**Kick-off: rail shuttle carrier with satellite for deep-lane pallet stores**

Our store customers want denser racking without forklifts in the aisles. We need a rail-guided carrier that runs along one rack level and carries a satellite, which drives into the lanes under the pallets. It must also take pallets sideways from the lift's conveyor without sending the satellite out.

**Volume and cost:** 120 a year. A mid-priced product; uptime counts for more than the last saving.

**Work**
- 1,500 kg on 1200 x 800 or 1200 x 1000 pallets, which may sag 20 mm
- Aisles to 60 m, lanes to 21 m on both sides
- Carrier 3 m/s empty, 2 m/s loaded; satellite 1.5 and 0.75 m/s
- Pallet picked up in 1.5 s or less
- Two shifts a day without a break

**The rack, which is fixed**
- Aisle rails 80 mm wide at 1060 mm centres; 400 V conductor rail inside the left one
- Lane ledges 185 mm above the aisle rails, pallet faces 350 mm above them
- Lane webs 1050 mm apart; pallets lie with their 1200 mm side across the lane
- Lane rails start 592 mm from the aisle's centre line, lane posts 682 mm
- End stops reach from rail level to 100 mm below it and take 43 kN

**Limits**
- Parking place 3.6 m long, buffers included
- 1.5 m high above the rails
- 1,300 kg without pallet
- 8 kW from the conductor rail

**Safety:** any stop button, lost contact between carrier and satellite, or a power failure stops both. The satellite must not be able to leave except in line with a lane. The carrier must not travel with anything standing out.

**Environment and service:** indoors, dust and splinters from wooden pallets. A technician must reach the satellite's electrical equipment while it stands in the aisle.

## Design

**What the loads come to**

I allow 850 kg for the carrier and 300 kg for the satellite. Loaded, 2,650 kg at 2 m/s carries 5.3 kJ; empty, 1,150 kg at 3 m/s carries 5.2 kJ. Both stops therefore ask much the same of the buffers. The satellite with its pallet weighs 1,800 kg, or 17.7 kN, and this load moves from the middle of the carrier to one side as it leaves.

**Fitting the ends into 3.6 m**

The load bay lies between two axles 1,900 mm apart. The switchgear cabinet stands over the drive axle. A slim tower with charger and radio stands over the idle axle. Over its extended buffers the carrier is 3,220 mm long. Hung beyond the body's ends, cabinet and tower would run past the end stops in a full buffer stroke unless the buffers moved out by 280 and 210 mm. That makes 3,710 mm, which is too long.

The buffers lie 45 mm below rail level, in line with the end stops. The travel motor lies over the buffer at its end with about 20 mm to spare, of which it uses 8 mm when it nods on its rubber mounts.

**A frame without tooling**

At 120 a year I use sawn tube, laser-cut plate and folded channels, welded in a jig and then painted. The side beams are S355 tube, 80 x 160 x 6. If one beam took the whole 17.7 kN, each bay channel would bring 8.8 kN at 420 mm from the axle: 3.7 kN m, or 35 MPa.

Each buffer sits in a 100 mm square tube that is welded through a pad to both the end channel and the bay channel, so two cross members share the 43 kN.

**Running on rails that are not perfect**

Flanged wheels on both rails would bind wherever the gauge varies. I use plain 250 mm polyurethane-treaded wheels and four guide rollers that grip the right rail only, with 0.5 mm of play each. The outer rollers pass the lane posts with 11 mm to spare.

Each axle is plain 50 mm 42CrMo4 bar. At worst a wheel carries 11 kN at 87 mm from its bearing: 0.95 kN m, about 80 MPa. A notch factor of 3 at key seat and clamps makes that 240, against some 400 that the bar bears in endless turning. Locking assemblies clamp the wheels, so no shoulder has to match the welded frame's width.

The 5.5 kW gearmotor gives 235 N m, or 1.88 kN at the wheels; the clamps hold 1,800 N m. At 3 m/s the wheels turn at 229 rpm, 8% above the motor's rated point, which the inverter allows.

**Taking a pallet from the lift**

Two 10B chains run across the carrier, 561 mm each side of the bay's middle, level with the lanes' pallet faces. Their rollers run on steel strips. With a rolling friction of 0.14, 1,500 kg needs 2.06 kN, or 99 N m at the 19-tooth sprockets; the worm gearmotor gives 135 N m. Guides 20 mm beyond each end of a 1200 pallet keep it on the chains in a buffer stop.

**Crossing the gap into a lane**

The bay rails end 25 mm short of the lane rails. A single 120 mm wheel would drop 1.3 mm into that gap at each crossing, under load. Eight wheels in pairs leave one of each pair on a rail. Side rollers have 3 mm of play a side, and flared mouths take in the rest.

The drive gives 79 N m, or 1.3 kN, at the wheels. Rolling 1,800 kg at 3% takes 0.53 kN. 1.5 m/s needs 239 rpm, and the gearmotor reaches 250.

A cable reel would have to pay out 21 m to either side, so I choose a 48 V, 20 Ah battery that charges through contacts in the bay. A trip to the end of a lane takes roughly 8 Wh out of 960.

**Lifting 35 mm within 165 mm**

Lowered, the grip strips stand 150.5 mm above the ledge and the cover between them 138.5 mm. That leaves 26.5 mm under a pallet's middle. Raised, the deck holds the pallet 20.5 mm clear.

Trapezoidal screws at about 30% efficiency would need 1.8 kW for a one-second lift. Four eccentrics of 17.5 mm throw need 15.2 kN x 17.5 mm = 266 N m, or 300 N m with friction; the gearmotor is rated at 345 N m and 1 kW. At both ends of the half turn they rest at dead centre, so the load asks no holding torque.

Duplex chains drive both lift shafts at 3.1 kN each. The eccentrics are hardened 100Cr6 and carry needle bearings in steel tyres. Spherical roller bearings follow the shafts' slope.

Two pins guide the deck, one in a round bush and one in a slot, so their spacing need not be exact.

**Power, signals and stopping**

Sprung shoes take 400 V from the conductor rail. A laser meter gives position and data. Fixed cables pass under the bay on a tray through ringed holes; door cables hang beside the hinges, where they only twist. On the satellite one board reads the sensors and commands both servo drivers.

Safety radios join the stop buttons on both vehicles. A lost link or a power failure drops the torque on all four drives and closes their spring brakes. The carrier's travel drive is freed only with the satellite home and both light barriers clear. The satellite's is freed only after coded switches on both sides have seen the lanes for half a second.

**Building and servicing it**

The welded frame gets its conveyor first, then the cabinet, wired on the bench, then axles, wheels, buffers and tower. The satellite is built aside and lowered into its bay.

Ten screws free an aluminium cover over battery, drivers and board. The chain tensioners' screws point inward and are reached through the same hatch. The cover weighs 7.6 kg; steel would weigh 22 kg.

The conveyor's cross shaft comes out through the rear channel, but only once the chain guard at that end and the idle axle are off; shaft and axle overlap by 10 mm in height. The shaft should seldom need changing, but its bearings and the worm gearmotor wait for the same job, and uptime counts. So this stays open: the shaft must lie more than 10 mm lower, or be split.

**Check against the brief**

- Payload and pallet sizes: met by calculation in the side beams (35 MPa against 355), the carrier's axles and the drives. The satellite's 25 mm journals carry double at each gap; their fatigue isn't shown and has to be worked out. The wheels' treads are to be tested under load; see also the deck pins below.
- Sag of 20 mm: met by calculation, with 26.5 mm at the pallet's middle and 14.5 mm over the strips for driving under it, and some 3 mm left over the cover once it is lifted. For cracked pallets see below.
- Speeds: met on motor ratings. The satellite has only 5% in hand at 1.5 m/s, which treads worn by some 2.5 mm use up, so they must be renewed by then.
- Pick-up: met, about 1.2 s: half a turn at 30 rpm takes 1 s, and ramps of 0.2 s at each end add 0.2 s.
- Pallets from the lift: met on torque, 135 N m against 99, with the satellite at home.
- Lanes of 21 m and aisles of 60 m: energy and the meter's 120 m range suffice; radio cover to be tested.
- Two shifts: to be tested. A deep trip needs about 30 s of charging, so a run of deep lanes could drain the battery; the store's control must then mix in places near the lanes' mouths.
- Rack interfaces: sizes met at nominal gauge, but the rack is fixed, and each lane's mouth must be flared and carry a coded target, each end stop a strike plate, and the aisle a reflector for the laser meter and marks for the overtravel sensors: may it be altered so? The frame passes the rails' inner faces with 5 mm to spare, the lanes' sensor targets with 7 mm and the posts with 11 mm.
- Length 3,220 mm: met. Height about 1,310 mm with the sensor's cable loop: met, but still open for the light curtains.
- Mass: estimated at 1,150 kg, to be weighed.
- Supply: met, about 7.6 kW in steady running with travel drive, charger and controls together; the chains never run while the carrier travels. At its peak force near top speed the drive would take too much for seconds: 2.8 kN at 3 m/s is 8.4 kW alone. So I set the inverter to draw 6.5 kW at most. Charger and controls give out up to 1.2 kW and take some 1.35 kW, which makes 7.85 kW.
- End stops: 5.3 kJ over the 350 mm stroke is 15 kN on average; the peak is to be tested against 43 kN.
- Stop functions and interlocks: provided in two channels, to be validated. Missed for the satellite's hold in its bay; see below.
- Nothing standing out: met for satellite and pallet, missed for goods that lean out higher up. One slanting beam a side, 30 to 199 mm above the chains, does not see them. A safety light curtain a side, as tall as the highest load, must replace it; whether that fits under 1.5 m has to be worked out.
- Dust: sealed bearings and a filtered cabinet. The satellite's board lies open under its cover, and the pan below has windows, so dust there is to be tested, as is heat.
- Service access: met through the hatch for battery, drivers and board once no pallet stands over the satellite. The pallet sensors, screwed from below, and the gearmotors, held from the sides, can't be changed there; they need fixings reached from above.
- Cost: not costed.

**Weak spots**

- If the raised satellite hits a lane stop at 0.75 m/s, the bumpers' mean force puts about 4 kN on each 20 mm deck pin at a lever of 48 mm. That is some 250 MPa, and the peak is higher: 500 MPa with a plain spring, against the 750 MPa or so at which 42CrMo4 of this thickness yields. Pins of 16 mm would see twice as much and bend. The deck beams are 27 mm wide to hold the thicker pins. The bumpers' true peak force is to be tested.
- A waiting pallet that sags 20 mm at its middle hangs some 11 mm at the grip strips, which leaves 3.5 of the 14.5 mm above them. If it keeps its shape once lifted, it bows 9 mm between the strips. They are 13 mm thick and stand 12 mm over the cover, so 3 mm stay free; strips of 3 mm would stand only 2 mm over it. A pallet cracked at its middle hangs in a V, bows some 14 mm and still touches the cover, which must therefore lie more than 2 mm lower; the room over battery and cables is to be checked. The bow of worn pallets is to be measured.
- Only the spring brake holds the satellite in its bay; there is no latch. A sprung bolt on the carrier must lock it there, drawn by a solenoid only while the coded switches see both lanes. Its place, its hole for a satellite that stops a little off the middle, and its wiring have to be worked out. The model that follows has neither this bolt nor the curtains; both must be in before release.
- An emergency stop with the carrier empty asks for a wheel friction of 0.5, so the wheels may skid. The 28 N m brake must be set weaker, and the loaded stopping distance worked out anew.

design.py (build123d, millimetres) builds the pieces and their assembly, and ends with product, the parts list, where each made piece names the folder of its shop programs. Its other words: bodies: what moves as one, the first standing still; joins: how the copies of a body hold; joints: a tree, each at 0 in the pose drawn; stops: copies that meet at the end of a range; couples: gears, screws, belts and cables; followers: pushed along until they touch; cables: drawn only; order: each copy with the way it comes from, and how far; show: about six seconds of the product at work; stands: false if it is held, hung or bolted down; mounted: what a wall, door or bench holds; carries: the load of its use; yearly: how many are made in a year; spec: the ratings, loads, sizes and flows of such a product; drives: what moves each axis; tools: tool points with their payload. Part 1 of 6:

FILE: design.py
"""Pallet shuttle carrier with a deep-lane satellite. x across the aisle, y down the aisle, z up."""

import math

from build123d import *


# ---- Main sizes
RAIL_TOP = 260  # running face of the aisle rails
TRACK = 1060
WHEEL_D, WHEEL_W = 250, 75
AXLE_Y = 150  # drive axle, behind the cabinet doors
WHEELBASE = 1900
AXLE_Z = RAIL_TOP + WHEEL_D / 2
BAY_Y = AXLE_Y + WHEELBASE / 2  # middle of the load bay
PAYLOAD_KG = 1500

# ---- Frame
BEAM_W, BEAM_H, BEAM_WALL, BEAM_L = 80, 160, 6, 1620  # side beams
FRAME_BOTTOM = RAIL_TOP + 20
BEAM_TOP = FRAME_BOTTOM + BEAM_H
FRAME_TOP = 550
BEAM_IN = 485  # inner faces of the side beams
BEAM_X = BEAM_IN + BEAM_W / 2
PLATE_T, PLATE_FRONT, PLATE_BACK = 20, -85, 350  # bearing plates, from the axle
PLATE_IN = BEAM_IN - PLATE_T
FORK_W, TOE_L, TOE_DROP, PLATE_NOSE = 66, 60, 35, 60  # the toe hangs beside the rail as a derailment guard
CHANNEL_T, CHANNEL_R = 8, 10
END_Y, END_FLANGE = 330, 120  # web of the end channel
END_WINDOWS = [(-256, 420, 58, 40), (-159, 420, 58, 40), (-65, 405, 28, 70), (36, 409, 32, 62)]  # x, z, width, height
END_GLANDS = [(-228, 372), (-188, 372)]  # x, z
BAY_WEB, BAY_FLANGE = 530, 110  # bay channels, from the bay's middle
RUN_X, CABLE_Z, CABLE_HOLE, GROMMET_ROOM = -250, 355, 56, 66  # the cable way under the bay
TRAY, TRAY_Z, TRAY_TIES = (70, 18, 2), 320, 150
ARM_X, ARM_W, ARM_H, ARM_WALL, ARM_FRONT = 400, 100, 50, 5, -70  # arms under the cabinet
ARM_L = END_Y + END_FLANGE - ARM_FRONT
ARM_TOP = FRAME_TOP + ARM_H
TIE_BAR, TIE_WALL, TIE_VENT, TIE_VENT_X = 40, 3, 6, 335
BUFFER_X, BUFFER_Z, BUFFER_TUBE, BUFFER_WALL, BUFFER_FACE = -50, 215, 100, 5, -90  # 22 under the travel motor, which nods 8 on its rubbers
BUFFER_PLATE_T, BUFFER_FLANGE, BUFFER_BOLTS, BUFFER_REACH = 15, 110, 80, 420
BUFFER_TUBE_END = BAY_Y - BAY_WEB + BAY_FLANGE  # end channel and bay channel share the buffer's 43 kN, and take its moment on their webs
BUFFER_TUBE_L = BUFFER_TUBE_END - BUFFER_FACE - BUFFER_PLATE_T
BUFFER_PAD = (70, BUFFER_TUBE_END - END_Y - CHANNEL_T - CHANNEL_R, FRAME_BOTTOM - BUFFER_Z - BUFFER_TUBE / 2)
BUFFER_BODY_D, BUFFER_FLANGE_T = 70, 14
LIMIT_X, LIMIT_SIZE, LIMIT_SCREWS = 82, (44, 30, 96), 70  # overtravel sensor, beside the buffer
DECK_T, DECK_FRONT, DECK_L = 10, 2 * BAY_Y - END_Y - END_FLANGE, 420  # rear deck
LUG, LUG_T, LUG_HOLE = 60, 15, 35  # torque lugs
CONTACT_X, CONTACT_Y, CONTACT_BAR, CONTACT_BAR_TOP = -145, -320, (50, 30, 4), 400  # charging contacts, with the home switch opposite
CONTACT_SCREWS, HOME_SWITCH = 90, (40, 110, 40)
JUNCTION_X, JUNCTION_Z, JUNCTION, JUNCTION_SCREWS, JUNCTION_PORTS = -120, 325, (218, 20, 30), 200, range(-84, 85, 24)  # sensor junction blocks
LANE_SWITCH, LANE_SWITCH_Y, LANE_SWITCH_Z, LANE_SWITCH_SCREWS, LANE_TARGET_T = (30, 88, 20), 460, 400, 70, 10  # one on each side beam, 7 from the target at a lane's mouth

# ---- Travel drive
AXLE_D, HUB_L, TREAD_T, DISH = 50, 55, 8, (50, 65)
WHEEL_CLAMP, CLAMP_FLANGE, CLAMP_SCREWS = (80, 30), (89, 8), (65, 8)  # locking assembly 50 x 80, for 1800 N m
INNER_DISH, INNER_DISH_R = 5, 100  # clears the heads of the bearings' bolts
WHEEL_IN = (TRACK - WHEEL_W) / 2
AXLE_HALF = WHEEL_IN + HUB_L + CLAMP_FLANGE[1]  # each wheel is set flush with the axle's end
AXLE_KEY, AXLE_KEY_SEAT, AXLE_KEY_HUB = (14, 9, 50), 5.5, 3.8  # DIN 6885
UCF210 = dict(side=143, bolts=111, flange=18, hub=112, height=40, middle=22, bore=50, seat=90, ring=51.6, short=19, outer=24, rim=62.5, grub=10, grub_l=8, grub_z=45.6)
MOTOR_OFFSET, MOTOR_D = 200, 195  # motor axis ahead of the axle
COWL_END, COWL_SEAM, STATOR_START, STATOR_END, GEARBOX_START, GEARBOX_END = -325, -206, -62, 194, 237, 400
GEARBOX_R = 108
TRAVEL_SLEEVE = dict(outside=70, bore=AXLE_D, ends=(-102, 86), key=AXLE_KEY[0], key_hub=AXLE_KEY_HUB, grub_z=-92)
GEARBOX_X = (GEARBOX_START + GEARBOX_END) / 2
TERMINAL_END, TERMINAL_FRONT, TERMINAL_H, TERMINAL_LID, TERMINAL_GLANDS = 33, 140, 112, 8, (-35, 0, 35)
TERMINAL_GLAND_Y = -MOTOR_OFFSET - TERMINAL_FRONT + 24
TORQUE_X, TORQUE_EAR, TORQUE_BUFFER = 300, 20, (40, 13, 20)  # the nut squeezes each rubber from 24 to 20
TORQUE_Y = END_Y - LUG_HOLE
GUIDE_Y, GUIDE_D, GUIDE_W, GUIDE_BORE, GUIDE_PLAY = 300, 100, 35, 20, 0.5  # the inner nut stands 22 or more from plate and web, for a socket
GUIDE_BRACKET, GUIDE_COLLAR, GUIDE_COLLAR_D, GUIDE_THREAD, GUIDE_RUN_OUT, GUIDE_TOMMY = (240, 60, 15), 15, 30, 42, 5, 8
GUIDE_Z = FRAME_BOTTOM - GUIDE_BRACKET[2] - GUIDE_COLLAR  # top of the rollers

# ---- Deck conveyor, with ISO 606 10B-1 chain
PITCH, ROLLER_D, CHAIN_H, CHAIN_IN, CHAIN_LINK, CHAIN_W, TOOTH_W = 15.875, 10.16, 14.7, 9.65, 13.3, 19.6, 9.1
SMALL_TEETH, LARGE_TEETH, SPROCKET_L = 15, 19, 30
SMALL_HUB, LARGE_HUB = 57, 75
BAY_RAIL_T, BAY_RAIL_R, BAY_RAIL_LEDGE, BAY_RAIL_H, BAY_HALF = 5, 5, 105, 60, 567
FLARE_L, FLARE_ANGLE, FLARE_RELIEF = 85, 6, 15  # the mouths of bay and lanes take in a satellite that is 12 off centre; the carrier stops within 3
FLARE_BLOCK = (70, 15, BAY_RAIL_H)  # stands behind each flare, and takes the 4.4 kN that shift a loaded satellite
BAY_RAIL_SCREWS, BAY_RAIL_SCREW_Y = (-420, -140, 140, 420), 440
RUN_Z = BEAM_TOP + BAY_RAIL_T  # the satellite's running face
PALLET_Z = RUN_Z + 165  # top of the chains and lane rails: the satellite passes under a pallet that sags 25, and lifts it 20 clear
CHEEK_T, CHEEK_TOP, CHEEK_BOTTOM, CHEEK_BOLTS = 15, PALLET_Z - 20, 300, (-420, -150, 100, 440)
CHEEK_OUT = BAY_WEB + CHEEK_T
IDLER_X, IDLER_W, IDLER_SPACER = 513, 18, (34, 16.5, 7)
STRAND_Y = CHEEK_OUT + IDLER_SPACER[2] + IDLER_W / 2
CROSS_X, CROSS_Z, CROSS_D, CROSS_HOLE = 320, 355, 30, 45
CROSS_HALF = STRAND_Y + 26
TENSIONER_X, TENSIONER_SLOT = 218, (354, 397)  # takes up two pitches, after which a pair of links comes out
UCFL206 = dict(side=148, width=80, bolts=117, flange=14, hub=74, height=31, middle=18, bore=30, seat=62, ring=38.1, short=15.9, outer=19, rim=39.7, grub=6, grub_l=6, grub_z=35.2)
STRIP_L, STRIP_W, STRIP_H, STRIP_RAMP, STRIP_SCREWS = 920, 8, 20, 45, (-400, -200, 0, 200, 400)  # the chain's rollers run on it, between the plates
STRIP_Z = PALLET_Z - (CHAIN_H + ROLLER_D) / 2 - STRIP_H
STRIP_BAR, GUARD_T, GUARD_SKIRT_Z, GUARD_SCREWS = (45, 20), 2, 400, (-430, -140, 140, 430)
KEY_SEAT, KEY_HUB, SHORT_KEY, LONG_KEY = 4, 3.3, (8, 7, 25), (8, 7, 50)  # DIN 6885
DECK_SLEEVE = dict(outside=45, bore=CROSS_D, ends=(-56, 75), key=LONG_KEY[0], key_hub=KEY_HUB, grub_z=65)
WORM_Y, WORM_W, WORM_OFFSET, WORM_ARM_T = 330, 110, 63, 14
WORM_ARM = BEAM_IN - LUG_HOLE - CROSS_X
PHOTOCELL_X, PHOTOCELL_Y, PHOTOCELL_Z, PHOTOCELL_SIZE, PHOTOCELL_SCREWS = 548, 690, 640, (22, 32, 56), 40
PHOTOCELL_TILT = 7  # each beam rises through the middle stringer of a pallet, 100 to 122 over the chains, which has no gap
HIGH_CELL_Z = PHOTOCELL_Z + 2 * PHOTOCELL_Y * math.tan(math.radians(PHOTOCELL_TILT))
POST_W, POST_T, POST_FOOT, POST_SCREWS, POST_KINK = 70, 5, 45, 40, 50
FENCE_Y, FENCE_HALF, FENCE_FOOT, FENCE_H, FENCE_WING = 620, 340, 85, 110, 55  # pallet guides, 20 from each end of a pallet of 1200
FENCE_RELIEF, FENCE_FLARE, FENCE_ANGLE, FENCE_BOLTS, FENCE_BOLT_Y = 20, 100, 12, (-300, -100, 100, 300), 45

# ---- Satellite, from the middle of its running face
SAT_WHEEL_D, SAT_WHEEL_W, SAT_TREAD_T, SAT_WHEEL_IN, SAT_HUB_END = 120, 40, 8, 475, 498
SAT_AXLE_Z = SAT_WHEEL_D / 2
INNER_AXLE, OUTER_AXLE = 245, 410  # each chain is a little longer than its centres ask, and lies over a shoe
LIFT_X, LIFT_Z, STROKE = 324, 73, 35
JOURNAL_D, SAT_AXLE_D, LIFT_SHAFT_D, LIFT_SHAFT_HALF = 25, 32, 40, 474
JOURNAL_FIT = JOURNAL_D + 0.01  # k6, for the bearings and the keyed hubs
BEARING = (25, 52, 23)  # it aligns itself to the shafts, which slope by up to 27 minutes; its seat is 52 H7
SIDE_IN, SIDE_T, SIDE_HALF, SIDE_BOTTOM, SIDE_TOP, SIDE_SHOULDER = 443, 25, 465, 12, 120, 45
SIDE_OUT = SIDE_IN + SIDE_T
SIDE_END_SCREWS, FLOOR_SCREWS = (36, 100), (-370, -215, 0, 215, 370)
PAN_T, PAN_R = 5, 5
SIDE_PLAY, END_FLOAT = 3, 0.3  # each side: of the satellite between its rails, whose folds and welds stray by 2, and of the bearings in their seats
BEARING_IN = SIDE_IN - END_FLOAT
BEARING_OUT = BEARING_IN + BEARING[2]
OUTER_CHAIN = 399
INNER_CHAIN = OUTER_CHAIN - SPROCKET_L
ROW_PITCH, LIFT_SPROCKET_L, LIFT_HUB = 16.59, 45, 79  # the lift has ISO 606 10B-2 chains on 19 teeth: 3.1 kN each at 300 N m
OUTER_LIFT_CHAIN = 388
INNER_LIFT_CHAIN = OUTER_LIFT_CHAIN - LIFT_SPROCKET_L
LIFT_SEAT_D, LIFT_KEY, LIFT_KEY_SEAT, CAM_KEY = 35, (10, 8, 90), 5, (8, 7, 28)  # DIN 6885
LIFT_SEAT_FIT = LIFT_SEAT_D + 0.01  # k6
LIFT_SHOULDER = INNER_LIFT_CHAIN + (ROW_PITCH + TOOTH_W) / 2 - LIFT_SPROCKET_L
LIFT_KEY_Y = LIFT_SHOULDER + LIFT_KEY[2] / 2 + 3
SHOE, SHOE_HOLE, SHOE_TEETH, SHOE_SLEEVE = (44, 18, 8), 11, 20, (15, 8.4, 8)  # its arc is that of a sprocket with so many teeth
MOTOR_SHOE_X, AXLE_SHOE_X, LIFT_SHOE_X = 160, 80, 165  # along each chain, from its inner sprocket
LOW_STAND_W, HIGH_STAND_W, STAND_T, LOW_SLOT, HIGH_SLOT = 30, 50, 8, (21, 35), (98, 117)  # each slot takes up 0.7 % of its chain's length or more
SHAFT_SHOULDER = INNER_CHAIN + TOOTH_W / 2 - SPROCKET_L
LONG_KEY_Y = SHAFT_SHOULDER + SPROCKET_L
SAT_WHEEL_KEY_Y, SAT_CAP = 482, (34, 9, 4)
CAM_D, CAM_FLANGE, CAM_IN, CAM_OUT, RING_D, RING_W = 68, (90, 4), 410, 440, 85, 25
TYRE_D, TYRE_BORE, TYRE_LAND, TYRE_RELIEF, TYRE_WINDOW = 96, RING_D - 0.03, 10, 0.3, (72, 38)  # the tyres and the eccentrics' flanges dip into windows of the pan
CAM_Y = 427  # middle of the rings, the deck beams and the guide pins
CAM_KEY_Y = (CAM_IN + CAM_OUT) / 2
CAM_SPACER, SPACER_FLANGE = (31, 25.2, BEARING_IN - CAM_OUT), (58, 1.5)
MOTOR_FACE, LIFT_MOTOR_FACE, MOTOR_PLATE, MOTOR_PILOT, MOTOR_PCD = 322, 288, (186, 106, 15), 60, 76
MOTOR_PLATE_Z = (SAT_AXLE_Z + LIFT_Z) / 2
MOTOR_BLOCK, LIFT_MOTOR_BLOCK, MOTOR_BLOCK_X, MOTOR_BLOCK_SCREWS, MOTOR_BLOCK_BORE = (30, 40), (30, 45), 75, 22, 10.5
SERVO_L, SERVO_SHAFT, LIFT_SERVO_SHAFT, SERVO_PLUGS = 300, 83, 119, (95, 60)
PIN_X, PIN_D, PIN_HEAD, PIN_WASHER, BUSH = 135, 20, (24, 4), (23, 8.4, 4), (24, 20, 20)  # the bush is sold 24 s7 for a bore of 24 H7, and drawn at 24
PIN_SEAT = PIN_D + 0.03  # pressed through the deck beam
PIN_BLOCK, PIN_BLOCK_Z, PIN_BLOCK_SCREWS = (70, 32, 20), 80, 46
PIN_FLOAT = 2  # one pin runs in a bush, the other in a slot that gives it so much each way along y
DECK_BEAM, DECK_BEAM_L = (27, 30), 880  # 2.5 from the side plates, more than the deck pin's float in its slot
DECK_BEAM_Z = LIFT_Z - STROKE / 2 + TYRE_D / 2
LIFT_DECK_Z, LIFT_DECK, GRIP = DECK_BEAM_Z + DECK_BEAM[1], (940, 1030, 4), (900, 120, 13)  # the strips hold a pallet that bows 9 between them off the cover
RIB_X, RIB = 400, (40, 15)
HATCH, HATCH_R, HATCH_GAP, DECK_COVER_T = (810, 700), 20, 1, 5  # battery, drivers and board lie under it
HATCH_SCREW_INSET, HATCH_SCREW_PITCH, HOOK_SLOT, HOOK_X = 13, 280, (40, 10), 340
COVER_LUG, COVER_LUG_X = (40, 50, 10), 110
PIN_L = LIFT_DECK_Z - PIN_BLOCK_Z + STROKE + 2  # its washer stays clear of the block at top dead centre
SIDE_ROLLER_X, SIDE_ROLLER_D, SIDE_ROLLER_W = (INNER_AXLE + OUTER_AXLE) / 2, 40, 16
SIDE_ROLLER_Y = BAY_WEB - BAY_RAIL_T - SIDE_PLAY - SIDE_ROLLER_D / 2
ROLLER_BLOCK, ROLLER_BLOCK_SCREWS = (40, 44, 20), 24
BUMPER_Y, BUMPER_Z, BUMPER_D, BUMPER_L, BUMPER_STUD = 320, 48, 80, 80, 25  # two take 500 J in 55 mm: loaded at 0.75 m/s, or empty at 1.5
PANEL_Z, PANEL_D, MAIN_SWITCH_Y, STOP_Y, TOW_Y, LAMP_Y, AERIAL_Y = 96, 22, -190, -120, 60, 130, 200  # this row passes over the lane stop
EYE_Z = 35  # the lane sensor faces the lane stop
GAP_X, GAP_Z, GAP_TILT, GAP_SENSOR, GAP_SCREWS = 459, 102, 15, (32, 18, 32), (14, 20)  # it looks up ahead, under its own load, at the middle block of the next pallet
GAP_BRACKET, GAP_WINDOW = (32, 5, 40), (14, 20)
CELL_X, CELL_Y, CELL_WINDOW = 445, -60, (40, 20)  # the pallet sensors look up through the deck
SWITCH_ZS, SWITCH_SIZE, SWITCH_SCREWS, SWITCH_GAP = (43, 74), (40, 8, 8), 20, 1.5  # each faces the washer of a deck pin
SWITCH_BLOCK, SWITCH_BLOCK_Z = (40, 12, 41), 38
SWITCH_X, SWITCH_Y = PIN_X + PIN_WASHER[0] / 2 + SWITCH_GAP + SWITCH_SIZE[0] / 2, SIDE_IN - SWITCH_BLOCK[1]
BATTERY = (-145, 0, (150, 500, 90), 4)  # x, y, size, terminals
SERVO_DRIVES, DRIVER_SOCKET = [(145, y, (130, 120, 45), 5) for y in (-258, 222)], (22, 12, 24)  # the motor's socket: across, long, above the floor
CONVERTER, BATTERY_RELAY = (192, -135, (70, 110, 40), 4), (190, 114, (50, 80, 60), 3)
SAT_RADIO, CHARGE_DIODE = (-160, 282, (126, 56, 40), 6), (-185, -273, (70, 40, 30), 2)
UNIT_SCREW_INSET, UNIT_FOOT, TERMINAL_PITCH, TERMINAL_POST = 8, 3, 20, (12, 6)
SOCKETS = {"supply": (20, -60), "coil": (20, 60), "lift driver": (-20, 60), "travel driver": (-20, -60),
           "radio": (-44, 44), "left cell": (-44, 22), "left sensor": (-44, 0), "left gap": (-44, -22), "left lamp": (-44, -44),
           "deck up": (44, 45), "deck down": (44, 27), "right lamp": (44, 9), "right gap": (44, -9), "right sensor": (44, -27), "right cell": (44, -45)}  # on the control board
BOARD_AT, BOARD, BOARD_HOLES, BOARD_HOLE, BOARD_STANDOFF = (150, 0), (110, 140, 1.6), (98, 128), 4.3, 15
PAD_SIZE, TARGET_W, PAD_SCREWS, PAD_GROMMET = (100, 60, 5), 30, 70, 20

# ---- Cabinet
CAB_W, CAB_H, CAB_D, CAB_T, CAB_FRONT, CAB_LIP = 1000, 580, 350, 1.5, 22, 35
RIM_Y, GASKET = 6.5, (10, 7)  # the rims round both openings squeeze the doors' gaskets by 2
ROOF_CAP, ROOF_CAP_SCREWS, ROOF_CAP_SCREW_Y = (55, 12), (-460, -150, 150, 460), 40
MOUNT_D, MOUNT_H, MOUNT_YS, MOUNT_ACCESS, FOOT_BAR = 68, 14, (15, 310), 16, (30, 8)
MOUNT_PAD, MOUNT_BOSS, MOUNT_SHEET, MOUNT_STUD = (54, 30), (14, 10), 2, 7  # under the bell
CAB_Z = ARM_TOP + MOUNT_H + FOOT_BAR[1]
CAB_TOP = CAB_Z + CAB_H
CAB_MID = CAB_Z + CAB_H / 2
DOOR_W, DOOR_H, DOOR_D, DOOR_GAP, DOOR_LIFT = 497, 563, 15, 4, 3  # a door lifts no further, on pins of 20, before it meets the roof cap
DOOR_X, DOOR_Z = (DOOR_GAP + DOOR_W) / 2, CAB_TOP - ROOF_CAP[1] - DOOR_LIFT - DOOR_H / 2
HINGE_X, HINGE_Y, HINGE_ZS, HINGE_H, HINGE_D, DOOR_SWING = 490, 8.5, (740, 1080), 25, 12, 110
GRILLE, GRILLE_CUT, GRILLE_X, GRILLE_Z = 204, 177, 252, 974
ISOLATOR_X, ISOLATOR_Z, ISOLATOR_PLATE, ISOLATOR_SCREWS = 250, 778, 76, 60
LOCK_X, LOCK_Z, LOCK_D, LOCK_PLATE, LOCK_CAM, LOCK_RAMP = 34, 892, 19, (32, 76, 4), (27, 18, 3), (7, 2)
HANDLE_X, HANDLE_Z, HANDLE_L, HANDLE_SCREWS = -263, 750, 132, 104
MULLION, MULLION_SCREWS = (32, 564, 2), 544
BEACON_X, BEACON_Y, BEACON_D, BEACON_STEM, BEACON_TIER, BEACON_SCREWS = -385, 275, 60, 58, 51, 40
CAGE_X, CAGE_Y, CAGE, CAGE_T, CAGE_FOOT, CAGE_HOLE, CAGE_PITCH = 302, 215, (204, 90, 82), 1, 18, 8, 13
CAGE_SCREWS, RESISTOR, RESISTOR_SCREWS, RESISTOR_CABLE_X, CAGE_CABLE_Z, CAGE_GROMMET = (224, 50), (140, 60, 44), 160, 165, 46, 16
FLOOR_GLANDS, FLOOR_GLAND_Y = (-310, -270, -230, -190, -150, -110, -70, 190, 230, 270, 10, 50, -30), 75
BACK_PLATE, BACK_PLATE_SCREWS, STANDOFF_L = (900, 490, 3), (860, 450), 15
BACK_PLATE_Y = CAB_D - CAB_T - STANDOFF_L - BACK_PLATE[2]
DIN_X, DIN_L, DIN_ZS, DIN_SCREWS = -150, 520, (1075, 905, 740), 480  # EN 60715 35 x 7.5
DIN_W, DIN_H = 35, 7.5
DUCT_ZS, DUCT = (988, 820), (520, 50, 36)
TRAVEL_INVERTER, DECK_INVERTER, MAINS_FILTER = (355, 940, (105, 215, 320)), (250, 970, (75, 170, 260)), (165, 975, (55, 90, 250))  # x, z, size
EAR = 18  # their fixing ears
BREAKER, CONTACTOR, SAFETY_RELAY, SUPPLY = (54, 70, 85), (45, 90, 85), (23, 115, 100), (60, 120, 120)
CONTROL_BREAKER, CONTROL_BREAKER_X = (42, 120, 120), -387  # guards the 24 V branches
CONTROLLER, IO_MODULE, NETWORK_SWITCH, TERMINALS = (130, 75, 100), (45, 75, 100), (45, 90, 110), (144, 45, 56)
BREAKER_XS, CONTACTOR_XS, SAFETY_X, HOME_X, SUPPLY_X = (65, 5, -55), (-130, -180), -235, -270, -330
CONTROLLER_X, IO_XS, NETWORK_X, LANE_RELAY_X, TERMINAL_XS = -310, (-220, -173, -126), -50, 10, (-310, -150, 10)

# ---- Distance meter and collector
METER, METER_FRONT, METER_Z, METER_SCREWS = (84, 96, 130), -124, 470, (60, 100)
METER_X = -ARM_X - 4
AIM_T, AIM_GAP, AIM_ZS, AIM_STUDS, AIM_STUD_L = 8, 12, (-94, 60), [(0, 45), (-30, -80), (30, -80)], 40  # the nuts on its three studs tilt and swing the meter by 2 degrees each way
AIM_Y = METER_FRONT + METER[1]
HANGER_W, HANGER_FLANGE, HANGER_BOLTS = 90, 70, 44
METER_HANGER_Y, METER_HANGER_BOLT_YS = AIM_Y + AIM_T + AIM_GAP, (-58, -32)
HANGER_T, HANGER_R, HANGER_WAIST, HANGER_ARM, HANGER_END = 5, 7.5, (362, 330), (14, 24), 190  # the collector hangs on a strip of its own, behind the meter's
HANGER_Y, HANGER_BOLT_YS, COLLECTOR_SCREWS = 28, (52, 72), (202, 222)
POLE_ZS, POLE_W, POLE_DEPTH = (153, 175, 197, 219), 10, 8

# ---- Tower
TOWER_X, TOWER_Y, TOWER_W, TOWER_D, TOWER_TOP, TOWER_T, TOWER_LIP = -192, 1850, 300, 280, 1495, 2, 34
TOWER_FOOT, TOWER_FOOT_AT, TOWER_BOLTS = (402, 350, 8), (-171, 1985), (372, 310)
TOWER_Z = FRAME_TOP + DECK_T + TOWER_FOOT[2]
TOWER_HEAD = 1340  # seam between cover and head panel
COVER_SCREWS = [(s * 127, z) for s in (-1, 1) for z in (620, 850, 1075, 1185, 1325)] + [(138, 1125)]
SIDE_DUCT, SIDE_DUCT_TOP = (42, 90), 1293
TOWER_CABLE_AT = (-192, 1960)
GAUGE_X, GAUGE_ROD, GAUGE_TOP, GAUGE_BAR, GAUGE_Z = -199, 16, 1152, (225, 25, 30), 1125  # a fixed T bar, which switches nothing
GAUGE_BLOCK_L, GAUGE_BLOCK_Z, GAUGE_SCREW_INSET = 70, 660, 15
GAUGE_Y, GAUGE_BORE, GAUGE_FOOT = TOWER_Y - GAUGE_BAR[1] / 2, GAUGE_ROD + 0.2, GAUGE_BLOCK_Z - GAUGE_BAR[2] / 2
STRAP_X, STRAP_W, STRAP_T, STRAP_Y, STRAP_SCREWS = -193, 42, 3, 1815, (1875, 1905)
WING_X, WING_Z, WING, WING_SCREWS = -165, 1425, (132, 36), 90
SENSOR_HEAD, SENSOR_TILT = 60, 45  # its optics
CLIP_Y, CLIP_Z, CLIP_SCREW, CLIP = 1895, 1330, 13, (8, 12, 2)  # holds the sensor's cable to the flank
CHARGER, CHARGER_Z, CHARGER_SCREWS = (220, 110, 340), 850, (180, 300)
RADIO, RADIO_Z, RADIO_SCREWS, TOWER_STOP_Z = (110, 40, 140), 1250, 100, 1100  # on the tower's back

# ---- The stretch of rack that it runs in: one level, welded and set on the floor, without uprights, reflector or overtravel marks
RAIL_W, RAIL_H, RAIL_WALL, RAIL_L, RAIL_MID = 80, 180, 6, 6000, 1800
SLEEPER, SLEEPER_WALL, SLEEPER_L, SLEEPER_PITCH = RAIL_TOP - RAIL_H, 4, 1300, 1425
PLANK, PLANK_PITCH, DIVIDER = (178, 1410, 50), 180, (900, 10, 50)  # each plank spans from sleeper to sleeper, between two dividers
PLANK_T, PLANK_LIP = 2, 20
END_STOP, END_STOP_WALL, END_STOP_L, STRIKE_PLATE = 100, 8, 1160, (120, 20)  # level with the rails, it passes under the travel motor through the buffer's whole stroke
CONDUCTOR, CONDUCTOR_Z, CONDUCTOR_SCREWS = (18, 5600, 92), 186, range(-2450, 2451, 700)
LANE_GAP, LANE_L, LANE_T, LANE_R, LANE_FACE = 25, 1250, BAY_RAIL_T, 7.5, 75
LANE_X = BAY_HALF + LANE_GAP + LANE_L / 2
TRESTLE, TRESTLE_WALL, TRESTLE_L, TRESTLE_XS = 80, 4, 1200, (-495, 40, 585)  # the first posts stand clear of the guide rollers
LANE_STOP, LANE_STOP_L = 70, 1020  # only the satellite's bumpers meet it
LANE_STOP_X = LANE_X + LANE_L / 2 - LANE_STOP + 20

# ---- ISO fasteners
COARSE = {3: 0.5, 4: 0.7, 5: 0.8, 6: 1, 8: 1.25, 10: 1.5, 12: 1.75, 14: 2, 16: 2}
CLEAR = {3: 3.4, 4: 4.5, 5: 5.5, 6: 6.6, 8: 9, 10: 11, 12: 13.5, 14: 15.5, 16: 17.5}
TAP_DRILL = {3: 2.5, 4: 3.3, 5: 4.2, 6: 5, 8: 6.8, 10: 8.5, 12: 10.2, 14: 12, 16: 14}
HEXAGON = {5: (8, 3.5, 4.7, 6.2), 8: (13, 5.3, 6.8, 9.2), 10: (16, 6.4, 8.4, 11.4), 12: (18, 7.5, 10.8, 14.4), 14: (21, 8.8, 12.8, 17), 16: (24, 10, 14.8, 19.6)}  # flats, head, nut, lock nut
SOCKET = {3: (5.5, 5.7, 2.5), 4: (7, 7.6, 3), 5: (8.5, 9.5, 4), 6: (10, 10.5, 5), 8: (13, 14, 6), 10: (16, 17.5, 8)}  # cap head, button head, key
SUNK, SUNK_UNDER = {5: 11.4}, 0.1  # mouth of an ISO 10642 countersink, and how far the head lies under it
M6_NUT = (6, 10, 5.2)  # ISO 4032: thread, flats, height
CLINCH_HOLE, GLAND_D, GLAND_PITCH, M8_THREAD, LEAD_IN, AXLE_LEAD_IN = 6.4, 20, 1.5, 18, 0.5, 0.3
CIRCLIP = {20: (19, 2.6, 4), 25: (23.9, 3, 4.4)}  # DIN 471: groove, width, lug
CIRCLIP_T, CIRCLIP_SLOT, M8_WASHER = 1.2, 1.3, (16, 8.4, 1.6)
STUD_L, STUD_FLANGE, LUG_SHEET = 10, (6.5, 0.8), 1  # ISO 13918 weld stud M5, and the ring terminal on it

SIDES = (-1, 1)
FACING = {"+z": Rot(0, 0, 0), "-z": Rot(180, 0, 0), "+x": Rot(0, 90, 0), "-x": Rot(0, -90, 0), "+y": Rot(-90, 0, 0), "-y": Rot(90, 0, 0)}
STANDING = (Align.CENTER, Align.CENTER, Align.MIN)
HANGING = (Align.CENTER, Align.CENTER, Align.MAX)


# ======== Features that many pieces share


def at(x, y, z, way="+z", turn=0):
    """A place whose own z axis points the given way."""
    return Pos(x, y, z) * FACING[way] * Rot(0, 0, turn)


def outward(side, axis):
    return ("+" if side > 0 else "-") + axis


def grid(along, across):
    """The four corners of a hole pattern."""
    return [(i * along / 2, j * across / 2) for i in SIDES for j in SIDES]


def slab(xs, ys, zs, mode=Mode.ADD):
    """A block between two limits on each axis."""
    with Locations((sum(xs) / 2, sum(ys) / 2, sum(zs) / 2)):
        Box(*(abs(b - a) for a, b in (xs, ys, zs)), mode=mode)


def about(size, middle=0):
    return (middle - size / 2, middle + size / 2)


def boss(d, height, *places):
    with Locations(*places):
        Cylinder(d / 2, height, align=STANDING)


def drill(d, depth, *places):
    with Locations(*places):
        Cylinder(d / 2, depth, align=HANGING, mode=Mode.SUBTRACT)


def tap_blind(d, depth, *places):
    """A thread, with three pitches of its tap drill and the drill's point below it."""
    core, floor = TAP_DRILL[d], depth + 3 * COARSE[d]
    drill(d, depth, *places)
    drill(core, floor, *places)
    with Locations(*[place * at(0, 0, -floor, "-z") for place in places]):
        Cone(core / 2, 0, core / 2 / math.tan(math.radians(59)), align=STANDING, mode=Mode.SUBTRACT)


def countersink(d, depth, *places):
    """For an ISO 10642 head."""
    head = SUNK[d]
    drill(CLEAR[d], depth, *places)
    with Locations(*places):
        Cone(0, head / 2, head / 2, align=HANGING, mode=Mode.SUBTRACT)


def keyway(shaft_d, key, seat, *heights):
    """Closed DIN 6885 keyways on the +x side of a shaft that lies along z."""
    with BuildSketch(Plane.YZ.offset(shaft_d / 2 - seat)) as slots:
        with Locations(*[(0, z) for z in heights]):
            SlotOverall(key[2], key[0], rotation=90)
    return slots.sketch


def outline(plane, *points):
    with BuildSketch(plane) as sketch:
        with BuildLine():
            Polyline(*points, close=True)
        make_face()
    return sketch.sketch


def profile(*points):
    """Half section (radius, z) of a piece that is turned about z."""
    return outline(Plane.XZ, *points)


def rounded(plane, width, height, radius, middle=(0, 0)):
    with BuildSketch(plane) as sketch:
        with Locations(middle):
            RectangleRounded(width, height, radius)
    return sketch.sketch


def hexagon(flats, z=0):
    with BuildSketch(Plane.XY.offset(z)) as sketch:
        RegularPolygon(flats / 2, 6, major_radius=False)
    return sketch.sketch


def tube_section(plane, width, height, wall):
    """EN 10219 hollow section."""
    with BuildSketch(plane) as sketch:
        RectangleRounded(width, height, 2 * wall)
        RectangleRounded(width - 2 * wall, height - 2 * wall, wall, mode=Mode.SUBTRACT)
    return sketch.sketch


def folded(plane, path, t, r):
    """Section of a bent sheet; it lies to the left of the path, with inside radius r."""
    points = [Vector(p) for p in path]
    ways = [(b - a).normalized() for a, b in zip(points, points[1:])]
    lefts = [Vector(-w.Y, w.X) * t for w in ways]
    other = [points[0] + lefts[0], *(p + (a + b) / (1 + a.dot(b) / t**2) for p, a, b in zip(points[1:], lefts, lefts[1:])), points[-1] + lefts[-1]]
    with BuildSketch(plane) as sketch:
        with BuildLine():
            Polyline(*points, *other[::-1], close=True)
        make_face()
        for near, far, a, b in zip(points[1:], other[1:], ways, ways[1:]):
            outside, inside = (near, far) if a.cross(b).Z > 0 else (far, near)
            fillet(sketch.vertices().sort_by_distance(outside)[0], r + t)
            fillet(sketch.vertices().sort_by_distance(inside)[0], r)
    return sketch.sketch


def make_tube(plane, width, height, wall, length):
    with BuildPart() as tube:
        extrude(tube_section(plane, width, height, wall), length / 2, both=True)
    return tube.part


def make_ring(outside, bore, length):
    with BuildPart() as ring:
        boss(outside, length, Pos())
        drill(bore, length, Pos(0, 0, length))
    return ring.part


# ======== Standard parts


def shank(d, length):
    return [(0, -length), (0.42 * d, -length), (d / 2, 0.08 * d - length), (d / 2, 0)]


def make_hex_bolt(d, length):
    """ISO 4017."""
    flats, head = HEXAGON[d][:2]
    with BuildPart() as bolt:
        extrude(hexagon(flats), head)
        revolve(profile((0, 0), (flats, 0), (flats / 2, head), (0, head)), Axis.Z, mode=Mode.INTERSECT)
        revolve(profile(*shank(d, length), (0, 0)), Axis.Z)
    return bolt.part


def make_cap_screw(d, length):
    """ISO 4762."""
    head, _, key = SOCKET[d]
    with BuildPart() as screw:
        revolve(profile(*shank(d, length), (head / 2, 0), (head / 2, 0.9 * d), (head / 2 - 0.1 * d, d), (0, d)), Axis.Z)
        extrude(hexagon(key, d), -0.55 * d, mode=Mode.SUBTRACT)
    return screw.part


def make_button_screw(d, length):
    """ISO 7380."""
    _, head, key = SOCKET[d]
    with BuildPart() as screw:
        revolve(profile(*shank(d, length), (head / 2, 0), (head / 2, 0.1 * d), (0.42 * head, 0.32 * d), (0.28 * head, 0.55 * d), (0, 0.55 * d)), Axis.Z)
        extrude(hexagon(0.8 * key, 0.55 * d), -0.35 * d, mode=Mode.SUBTRACT)
    return screw.part


def make_countersunk_screw(d, length):
    """ISO 10642."""
    with BuildPart() as screw:
        revolve(profile(*shank(d, length)[:3], (d / 2, -0.62 * d), (1.12 * d, 0), (0, 0)), Axis.Z)
        extrude(hexagon(0.6 * d), -0.4 * d, mode=Mode.SUBTRACT)
    return screw.part


def make_set_screw(d, length):
    """ISO 4026."""
    with BuildPart() as screw:
        revolve(profile(*shank(d, length), (0, 0)), Axis.Z)
        extrude(hexagon(d / 2), -0.6 * d, mode=Mode.SUBTRACT)
    return screw.part


def make_lock_nut(d):
    """ISO 7040."""
    flats, _, nut, height = HEXAGON[d]
    with BuildPart() as lock_nut:
        extrude(hexagon(flats), nut)
        with Locations((0, 0, nut)):
            Cone(0.47 * flats, 0.4 * flats, height - nut, align=STANDING)
        drill(d, height, Pos(0, 0, height))
    return lock_nut.part


def make_thin_nut(d, flats, height):
    """Any plain nut; also the hexagon standoffs, which are tapped through."""
    with BuildPart() as nut:
        extrude(hexagon(flats), height)
        drill(d, height, Pos(0, 0, height))
    return nut.part


def make_clinch_nut():
    with BuildPart() as nut:
        revolve(profile((2.5, -0.9), (CLINCH_HOLE / 2, -0.9), (CLINCH_HOLE / 2, 0), (4.35, 0), (4.35, 2), (2.5, 2)), Axis.Z)
    return nut.part


def make_key(width, height, length):
    """DIN 6885 A."""
    with BuildPart() as key:
        with BuildSketch():
            SlotOverall(length, width)
        extrude(amount=height)
        chamfer(key.edges().group_by(Axis.Z)[-1], 0.3)
    return key.part


def make_circlip(d):
    """DIN 471, sprung into its groove."""
    groove, width, lug = CIRCLIP[d]
    with BuildPart() as ring:
        with BuildSketch():
            with Locations((0, 0.2 * width)):
                Circle(groove / 2 + 0.8 * width)
            with Locations((0, -groove / 2)):
                Rectangle(12, 2 * lug - 2)
            Circle(groove / 2, mode=Mode.SUBTRACT)
            Rectangle(4, d, align=(Align.CENTER, Align.MAX), mode=Mode.SUBTRACT)
            with Locations((-4, -groove / 2 - 1.3), (4, -groove / 2 - 1.3)):
                Circle(1, mode=Mode.SUBTRACT)
        extrude(amount=CIRCLIP_T)
    return ring.part


def make_gland():
    """M20 x 1.5; the thread points to -z."""
    with BuildPart() as gland:
        extrude(hexagon(24), 5)
        revolve(profile((0, -8), (GLAND_D / 2, -8), (GLAND_D / 2, 20), (11, 20), (8.5, 26), (0, 26)), Axis.Z)
        extrude(hexagon(24, 9), 11)
        drill(14, 34, Pos(0, 0, 26))
    return gland.part


def make_grommet(hole, t):
    """For a sheet that lies from z = -t to 0."""
    r = hole / 2
    with BuildPart() as grommet:
        revolve(profile((r - 3, -t - 2), (r + 1, -t - 2), (r + 2, -t), (r, -t), (r, 0), (r + 2, 0), (r + 1, 2), (r - 3, 2)), Axis.Z)
    return grommet.part


def make_eye_bolt():
    """DIN 580 M10; the ring lies in the xz plane."""
    with BuildPart() as bolt:
        revolve(profile(*shank(10, 17), (12.5, 0), (12.5, 3.6), (3, 8), (0, 8)), Axis.Z)
        with Locations(at(0, 0, 22.5, "-y")):
            Torus(17.5, 5)
    return bolt.part


def make_cable_clip():
    """Rubber-lined P-clip, from the foot of its screw; the cable runs along y."""
    d, band, t = CLIP
    with BuildPart() as clip:
        with BuildSketch(Plane.XZ):
            with Locations((-CLIP_SCREW, d / 2 + t)):
                Circle(d / 2 + t)
            with Locations((-CLIP_SCREW, 0)):
                Rectangle(CLIP_SCREW + band / 2, t, align=(Align.MIN, Align.MIN))
        extrude(amount=band / 2, both=True)
        drill(d, band, at(-CLIP_SCREW, band / 2, d / 2 + t, "+y"))
        drill(CLEAR[5], t, Pos(0, 0, t))
    return clip.part


def roller_track(gap):
    """Half section of a roller bearing's inner ring with its two rows of rollers."""
    half = [(15.6 + gap, 4 - gap), (20 + gap, 7 - gap)]
    return [*half, *[(r, BEARING[2] - z) for r, z in half[::-1]]]


def make_roller_bearing_inner_ring():
    bore, _, width = BEARING
    track = roller_track(0)
    with BuildPart() as ring:
        revolve(profile((bore / 2, 0), (track[0][0], 0), *track, (track[0][0], width), (bore / 2, width)), Axis.Z)
    return ring.part


def make_roller_bearing_outer_ring():
    """With its seals, which lie 1 behind the faces."""
    _, outside, width = BEARING
    track, r = roller_track(0.05), outside / 2
    face = [(r, 1), (r - 1, 0), (r - 2.8, 0), (r - 2.8, 1), (track[0][0], 1)]
    with BuildPart() as ring:
        revolve(profile(*face, *track, *[(x, width - z) for x, z in face[::-1]]), Axis.Z)
    return ring.part


def make_unit_housing(u):
    """Cast housing of a flanged bearing unit: square with four bolts, or oval with two."""
    with BuildPart() as housing:
        with BuildSketch():
            if "width" in u:
                Ellipse(u["side"] / 2 - 8, u["width"] / 2)
                SlotOverall(u["side"], u["side"] - u["bolts"])
            else:
                RectangleRounded(u["side"], u["side"], (u["side"] - u["bolts"]) / 2)
            with Locations(*unit_bolts(u)):
                Circle(8, mode=Mode.SUBTRACT)
        extrude(amount=u["flange"])
        with Locations((0, 0, u["flange"])):
            Cone(u["hub"] / 2, 0.46 * u["hub"], u["height"] - u["flange"], align=STANDING)
        boss(6, u["hub"] / 2 + 6, at(0, 0, u["height"] - 8, "+y"))  # grease nipple
        drill(u["seat"] - 8, u["height"], Pos(0, 0, u["height"]))
        drill(u["seat"], u["outer"], Pos(0, 0, u["middle"] + u["outer"] / 2))
    return housing.part


def unit_bolts(u):
    return [(s * u["bolts"] / 2, 0) for s in SIDES] if "width" in u else grid(u["bolts"], u["bolts"])


def make_unit_outer_ring(u):
    with BuildPart() as ring:
        boss(u["seat"], u["outer"], Pos(0, 0, u["middle"] - u["outer"] / 2))
        drill(u["rim"] + 0.1, u["height"], Pos(0, 0, u["height"]))
    return ring.part


def grub_places(u, radius):
    return [Rot(0, 0, turn) * at(radius, 0, u["grub_z"], "+x") for turn in (60, -60)]


def make_unit_inner_ring(u):
    """Locked to the shaft by its two grub screws."""
    start = u["middle"] - u["short"]
    with BuildPart() as ring:
        boss(u["rim"], u["ring"], Pos(0, 0, start))
        drill(u["bore"], u["ring"], Pos(0, 0, start + u["ring"]))
        drill(u["grub"], u["rim"] / 3, *grub_places(u, u["rim"] / 2))
    return ring.part


def pitch_radius(teeth):
    return PITCH / 2 / math.sin(math.pi / teeth)


def sprocket_teeth(teeth):
    """ISO 606 tooth form, with a gap on +x."""
    seat, flank, p = 0.505 * ROLLER_D, 0.12 * ROLLER_D * (teeth + 2), pitch_radius(teeth)
    half = math.radians(70 - 45 / teeth)
    root = Vector(p - seat * math.cos(half), seat * math.sin(half))
    centre = Vector(p - (seat + flank) * math.cos(half), (seat + flank) * math.sin(half))
    mid, tip = (centre + (root - centre).rotate(Axis.Z, turn) for turn in (11, 22))
    with BuildSketch() as gap:
        with BuildLine():
            ThreePointArc(root, (p - seat, 0), (root.X, -root.Y))
            ThreePointArc((root.X, -root.Y), (mid.X, -mid.Y), (tip.X, -tip.Y))
            Line((tip.X, -tip.Y), tip)
            ThreePointArc(tip, mid, root)
        make_face()
    with BuildSketch(Plane.XY.offset(-TOOTH_W / 2)) as wheel:
        Circle(p + 3.4)
        with PolarLocations(0, teeth):
            add(gap.sketch, mode=Mode.SUBTRACT)
    return wheel.sketch


def chain_rows(rows):
    """The middle of each row, from the chain's middle."""
    return [(k + 0.5 - rows / 2) * ROW_PITCH for k in range(rows)]


def make_sprocket(teeth, bore, hub, length=SPROCKET_L, key=LONG_KEY, rows=1):
    """Finished bore, with a keyway and a set screw over it; the teeth are centred on z = 0."""
    face = chain_rows(rows)[0] - TOOTH_W / 2
    with BuildPart() as sprocket:
        for z in chain_rows(rows):
            extrude(Pos(0, 0, z) * sprocket_teeth(teeth), TOOTH_W, dir=(0, 0, 1))
        boss(hub, length - TOOTH_W, Pos(0, 0, face + TOOTH_W))
        drill(bore, length, Pos(0, 0, face + length))
        slab((0, bore / 2 + KEY_HUB), about(key[0]), about(2 * length), Mode.SUBTRACT)
        drill(6, hub / 2, at(hub / 2, 0, length / 2, "+x"))
    return sprocket.part


def make_idler_sprocket():
    with BuildPart() as idler:
        extrude(sprocket_teeth(SMALL_TEETH), TOOTH_W, dir=(0, 0, 1))
        boss(40, 12, Pos(0, 0, -6))
        drill(26.1, 12, Pos(0, 0, 6))
    return idler.part


def chain_run(wheels, lead=0):
    """A chain that goes clockwise round wheels (x, y, teeth, 1 inside the loop or -1 outside): its length in pitches, its pins, and the angle of a pin on each wheel.
    The first pin lies a part of a pitch (lead) past the first wheel."""
    radii = [sense * pitch_radius(teeth) for _, _, teeth, sense in wheels]
    centres = [Vector(x, y) for x, y, _, _ in wheels]
    headings, runs = [], []
    for k, centre in enumerate(centres):
        span = centres[(k + 1) % len(wheels)] - centre
        lean = math.asin((radii[k] - radii[(k + 1) % len(wheels)]) / span.length)
        headings.append(math.degrees(math.atan2(span.Y, span.X) - lean))
        runs.append(span.length * math.cos(lean) / PITCH)
    length, pins, phases = -lead, [], {}
    for k, centre in enumerate(centres):
        start = centre + Vector(0, radii[k]).rotate(Axis.Z, headings[k])
        while len(pins) < length + runs[k] - 1e-6:
            pins.append(start + Vector((len(pins) - length) * PITCH, 0).rotate(Axis.Z, headings[k]))
        length, n = length + runs[k], (k + 1) % len(wheels)
        teeth, sense = wheels[n][2:]
        wrap = sense * (headings[k] - headings[n]) % 360 * teeth / 360
        while len(pins) < length + wrap - 1e-6:
            spoke = Vector(0, radii[n]).rotate(Axis.Z, headings[k] - sense * (len(pins) - length) * 360 / teeth)
            pins.append(centres[n] + spoke)
            phases[n] = math.degrees(math.atan2(spoke.Y, spoke.X))
        length += wrap
    return length + lead, pins, phases


def make_chain(wheels, lead=0, rows=1):
    """Straight-plate roller chain, lying round its sprockets."""
    ends, width = [Pos(s * PITCH / 2, 0, 0) for s in SIDES], CHAIN_W + (rows - 1) * ROW_PITCH
    with BuildPart() as inner:
        with BuildSketch(Plane.XY.offset(CHAIN_IN / 2), Plane.XY.offset(-CHAIN_LINK / 2)):
            SlotCenterToCenter(PITCH, CHAIN_H)
        extrude(amount=(CHAIN_LINK - CHAIN_IN) / 2)
        boss(ROLLER_D, CHAIN_IN, *[end * Pos(0, 0, -CHAIN_IN / 2) for end in ends])
        drill(5.2, CHAIN_W, *[end * Pos(0, 0, CHAIN_W / 2) for end in ends])
    with BuildPart() as outer:
        with BuildSketch(*[Plane.XY.offset(row + z) for row in chain_rows(rows) for z in (CHAIN_LINK / 2 + 0.05, -CHAIN_LINK / 2 - 1.65)]):
            SlotCenterToCenter(PITCH, CHAIN_H)
        extrude(amount=1.6)
        boss(5.1, width, *[end * Pos(0, 0, -width / 2) for end in ends])
    pins = chain_run(wheels, lead)[1]
    links = [Location((p + q) / 2, (0, 0, math.degrees(math.atan2(q.Y - p.Y, q.X - p.X)))) for p, q in zip(pins, pins[1:] + pins[:1])]
    inner_links = [inner.part.solid().moved(link * Pos(0, 0, row)) for link in links[::2] for row in chain_rows(rows)]
    return Part(Compound(inner_links + [outer.part.solid().moved(link) for link in links[1::2]]).wrapped)


IDLER_Z = PALLET_Z - CHAIN_H / 2 - pitch_radius(SMALL_TEETH)


def strand(tensioner_z):
    return [(-IDLER_X, IDLER_Z, SMALL_TEETH, 1), (IDLER_X, IDLER_Z, SMALL_TEETH, 1), (CROSS_X, CROSS_Z, LARGE_TEETH, 1), (TENSIONER_X, tensioner_z, SMALL_TEETH, -1)]


def taken_up(wheels, low, high):
    """The setting at which a tensioner takes up a chain of an even number of links; wheels gives the chain's way for each setting."""
    links = 2 * math.ceil(chain_run(wheels(low))[0] / 2)
    while high - low > 1e-7:
        middle = (low + high) / 2
        low, high = (middle, high) if chain_run(wheels(middle))[0] < links else (low, middle)
    return low


def shod_loop(centres, shoe_x, teeth=SMALL_TEETH):
    """Two equal sprockets, and the shoe that presses the run below them inward."""
    level = -pitch_radius(teeth) - pitch_radius(SHOE_TEETH)
    wheels = lambda rise: [(0, 0, teeth, 1), (centres, 0, teeth, 1), (shoe_x, level + rise, SHOE_TEETH, -1)]
    return wheels(taken_up(wheels, 1, pitch_radius(teeth)))


TENSIONER_Z = taken_up(strand, *TENSIONER_SLOT)
STRAND = strand(TENSIONER_Z)
STRAND_LINKS, _, STRAND_PHASES = chain_run(STRAND)

MOTOR_LOOP, AXLE_LOOP, LIFT_LOOP = shod_loop(INNER_AXLE, MOTOR_SHOE_X), shod_loop(OUTER_AXLE - INNER_AXLE, AXLE_SHOE_X), shod_loop(LIFT_X, LIFT_SHOE_X, LARGE_TEETH)
SHOE_R = pitch_radius(SHOE_TEETH) - ROLLER_D / 2


# ======== Frame


def make_side_beam():
    with BuildPart() as beam:
        extrude(tube_section(Plane.XZ, BEAM_W, BEAM_H, BEAM_WALL), BEAM_L / 2, both=True)
        drill(6, BEAM_WALL, *[at(i * POST_SCREWS / 2, j * (PHOTOCELL_Y + POST_FOOT - 14), BEAM_H / 2) for i in SIDES for j in SIDES])
        drill(5, BEAM_WALL, *[at(-BEAM_W / 2, s * LANE_SWITCH_SCREWS / 2 - LANE_SWITCH_Y, LANE_SWITCH_Z - FRAME_BOTTOM - BEAM_H / 2, "-x") for s in SIDES])
    return beam.part


def make_bearing_plate():
    """About the axle, which goes into its fork from the vehicle's end."""
    low, high = FRAME_BOTTOM - AXLE_Z, FRAME_TOP - AXLE_Z
    with BuildPart() as plate:
        with BuildSketch(Plane.YZ) as face:
            with BuildLine():
                Polyline((PLATE_FRONT, low - TOE_DROP), (PLATE_FRONT + TOE_L, low - TOE_DROP), (PLATE_FRONT + TOE_L + TOE_DROP, low), (PLATE_BACK, low), (PLATE_BACK, high),
                         (PLATE_FRONT + PLATE_NOSE, high), (PLATE_FRONT, high - PLATE_NOSE), close=True)
            make_face()
            fillet(face.vertices(), 10)
            with Locations((PLATE_FRONT, 0)):
                SlotCenterToCenter(-2 * PLATE_FRONT, FORK_W, mode=Mode.SUBTRACT)
            with Locations(*unit_bolts(UCF210)):
                Circle(CLEAR[14] / 2, mode=Mode.SUBTRACT)
        extrude(amount=PLATE_T / 2, both=True)
    return plate.part


def channel_section(height, flange):
    return folded(Plane.YZ, [(flange, height), (0, height), (0, 0), (flange, 0)], CHANNEL_T, CHANNEL_R)


JUNCTION_HOLES = [at(JUNCTION_X + s * JUNCTION_SCREWS / 2, 0, JUNCTION_Z - FRAME_BOTTOM, "-y") for s in SIDES]


def make_front_channel():
    with BuildPart() as channel:
        extrude(channel_section(FRAME_TOP - FRAME_BOTTOM, END_FLANGE), PLATE_IN, both=True)
        for x, z, width, height in END_WINDOWS:
            extrude(rounded(Plane.XZ, width, height, 5, (x, z - FRAME_BOTTOM)), CHANNEL_T, both=True, mode=Mode.SUBTRACT)
        drill(GLAND_D, CHANNEL_T, *[at(x, 0, z - FRAME_BOTTOM, "-y") for x, z in END_GLANDS])
        drill(5, CHANNEL_T, *JUNCTION_HOLES)
        drill(10, CHANNEL_T, *[at(x, BAY_Y - FENCE_Y - FENCE_BOLT_Y - END_Y, FRAME_TOP - FRAME_BOTTOM) for x in FENCE_BOLTS])
    return channel.part


def make_rear_channel():
    """The conveyor's cross shaft is drawn in and out through its hole."""
    with BuildPart() as channel:
        extrude(channel_section(FRAME_TOP - FRAME_BOTTOM, END_FLANGE), PLATE_IN, both=True)
        drill(CROSS_HOLE, CHANNEL_T, at(-CROSS_X, 0, CROSS_Z - FRAME_BOTTOM, "-y"))
        drill(CABLE_HOLE, CHANNEL_T, at(-RUN_X, 0, CABLE_Z - FRAME_BOTTOM, "-y"))
        drill(5, CHANNEL_T, *JUNCTION_HOLES)
    return channel.part


def tensioner_slot(base):
    with BuildSketch(Plane.XZ) as slot:
        with Locations((TENSIONER_X, sum(TENSIONER_SLOT) / 2 - base)):
            SlotCenterToCenter(TENSIONER_SLOT[1] - TENSIONER_SLOT[0], CLEAR[16], rotation=90)
    return slot.sketch


def make_bay_channel(side):
    """Carries a satellite rail and a chain cheek."""
    with BuildPart() as channel:
        extrude(channel_section(BEAM_H, BAY_FLANGE), BEAM_IN, both=True)
        shaft_z = CROSS_Z - FRAME_BOTTOM
        drill(CROSS_HOLE, CHANNEL_T, at(CROSS_X, 0, shaft_z, "-y"))
        drill(CLEAR[14], CHANNEL_T, *[at(CROSS_X + x, 0, shaft_z, "-y") for x, _ in unit_bolts(UCFL206)])
        drill(CLEAR[10], CHANNEL_T, *[at(x, 0, shaft_z, "-y") for x in CHEEK_BOLTS])
        drill(CABLE_HOLE, CHANNEL_T, at(RUN_X, 0, CABLE_Z - FRAME_BOTTOM, "-y"))
        extrude(tensioner_slot(FRAME_BOTTOM), CHANNEL_T, both=True, mode=Mode.SUBTRACT)
        drill(5, CHANNEL_T, *[at(x, BAY_WEB - BAY_RAIL_SCREW_Y, BEAM_H) for x in BAY_RAIL_SCREWS])
        if side > 0:
            mirror(about=Plane.XZ, mode=Mode.REPLACE)
    return channel.part


def make_cabinet_arm():
    """From its open front end."""
    with BuildPart() as arm:
        extrude(tube_section(Plane.XZ, ARM_W, ARM_H, ARM_WALL), -ARM_L)
        drill(CLEAR[8], ARM_WALL, *[at(0, y - ARM_FRONT, ARM_H / 2) for y in MOUNT_YS])
        drill(MOUNT_ACCESS, ARM_WALL, *[at(0, y - ARM_FRONT, -ARM_H / 2, "-z") for y in MOUNT_YS])  # lets the screws' heads through
        for d, ys in ((6, METER_HANGER_BOLT_YS), (5, HANGER_BOLT_YS)):
            drill(d, ARM_WALL, *[at(s * HANGER_BOLTS / 2, y - ARM_FRONT, -ARM_H / 2, "-z") for s in SIDES for y in ys])
    return arm.part


def make_arm_tie():
    """Welded shut at both ends; its hole lets the hot air out."""
    with BuildPart() as tie:
        extrude(tube_section(Plane.YZ, TIE_BAR, TIE_BAR, TIE_WALL), ARM_X - ARM_W / 2, both=True)
        drill(TIE_VENT, TIE_WALL, at(TIE_VENT_X, -TIE_BAR / 2, 0, "-y"))
    return tie.part


def make_buffer_tube():
    return make_tube(Plane.XZ, BUFFER_TUBE, BUFFER_TUBE, BUFFER_WALL, BUFFER_TUBE_L)


def make_buffer_pad():
    """Between the buffer's tube and both channels."""
    width, length, t = BUFFER_PAD
    with BuildPart() as pad:
        slab(about(width), (-length, 0), (-t, 0))
    return pad.part


def make_buffer_plate():
    """About the buffer's axis, from its outer face."""
    width = BUFFER_FLANGE / 2 + LIMIT_X + LIMIT_SIZE[0] / 2 + 3
    with BuildPart() as plate:
        extrude(rounded(Plane.XZ, width, BUFFER_FLANGE, 6, ((width - BUFFER_FLANGE) / 2, 0)), -BUFFER_PLATE_T)
        drill(BUFFER_BODY_D + 2, BUFFER_PLATE_T, at(0, 0, 0, "-y"))
        drill(10, BUFFER_PLATE_T, *[at(x, 0, z, "-y") for x, z in grid(BUFFER_BOLTS, BUFFER_BOLTS)])
        drill(5, BUFFER_PLATE_T, *[at(LIMIT_X, 0, s * LIMIT_SCREWS / 2, "-y") for s in SIDES])
    return plate.part


def make_rear_deck():
    """From the middle of its front edge."""
    with BuildPart() as deck:
        extrude(rounded(Plane.XY, 2 * BEAM_IN - PLATE_T, DECK_L, 10, (0, DECK_L / 2)), DECK_T)
        drill(8, DECK_T, *[at(TOWER_FOOT_AT[0] + x, TOWER_FOOT_AT[1] + y - DECK_FRONT, DECK_T) for x, y in grid(*TOWER_BOLTS)])
        drill(10, DECK_T, *[at(x, BAY_Y + FENCE_Y + FENCE_BOLT_Y - DECK_FRONT, DECK_T) for x in FENCE_BOLTS])
        drill(GROMMET_ROOM, DECK_T, at(TOWER_CABLE_AT[0], TOWER_CABLE_AT[1] - DECK_FRONT, DECK_T))
    return deck.part


def make_torque_lug():
    """About its tapped hole."""
    with BuildPart() as lug:
        slab(about(LUG), (LUG_HOLE - LUG, LUG_HOLE), (-LUG_T, 0))
        fillet(lug.edges().filter_by(Axis.Z).group_by(Axis.Y)[0], 15)
        drill(12, LUG_T, Pos())
    return lug.part


GUIDE_OFFSET = RAIL_W / 2 + GUIDE_PLAY + GUIDE_D / 2


def make_guide_bracket():
    """Its slots set the rollers to the rail."""
    with BuildPart() as bracket:
        with BuildSketch():
            RectangleRounded(*GUIDE_BRACKET[:2], 15)
            with Locations(*[(s * GUIDE_OFFSET, 0) for s in SIDES]):
                SlotCenterToCenter(6, CLEAR[16], mode=Mode.SUBTRACT)
        extrude(amount=-GUIDE_BRACKET[2])
    return bracket.part


def make_contact_bar():
    with BuildPart() as bar:
        extrude(tube_section(Plane.XZ, *CONTACT_BAR), BAY_WEB - CHANNEL_T, both=True)
        drill(CLEAR[6], CONTACT_BAR[1], *[at(0, i * CONTACT_Y + j * CONTACT_SCREWS / 2, CONTACT_BAR[1] / 2) for i in SIDES for j in SIDES])
    return bar.part


def make_cable_tray():
    """From the middle of its underside."""
    width, height, t = TRAY
    with BuildPart() as tray:
        extrude(folded(Plane.XZ, [(-width / 2, height), (-width / 2, 0), (width / 2, 0), (width / 2, height)], t, t), BAY_WEB - CHANNEL_T, both=True)
        with BuildSketch():
            with GridLocations(width / 2, TRAY_TIES, 2, 7):
                SlotOverall(16, 5, rotation=90)
        extrude(amount=t, mode=Mode.SUBTRACT)
    return tray.part


# ======== Travel drive


def make_axle():
    """Plain ground bar. Its wheels are clamped on it, and its bearings are locked where the frame puts them."""
    with BuildPart() as axle:
        Cylinder(AXLE_D / 2, 2 * AXLE_HALF)
        chamfer(axle.edges().filter_by(GeomType.CIRCLE), AXLE_LEAD_IN)
        extrude(keyway(AXLE_D, AXLE_KEY, AXLE_KEY_SEAT, GEARBOX_X), AXLE_KEY[1], mode=Mode.SUBTRACT)
    return axle.part
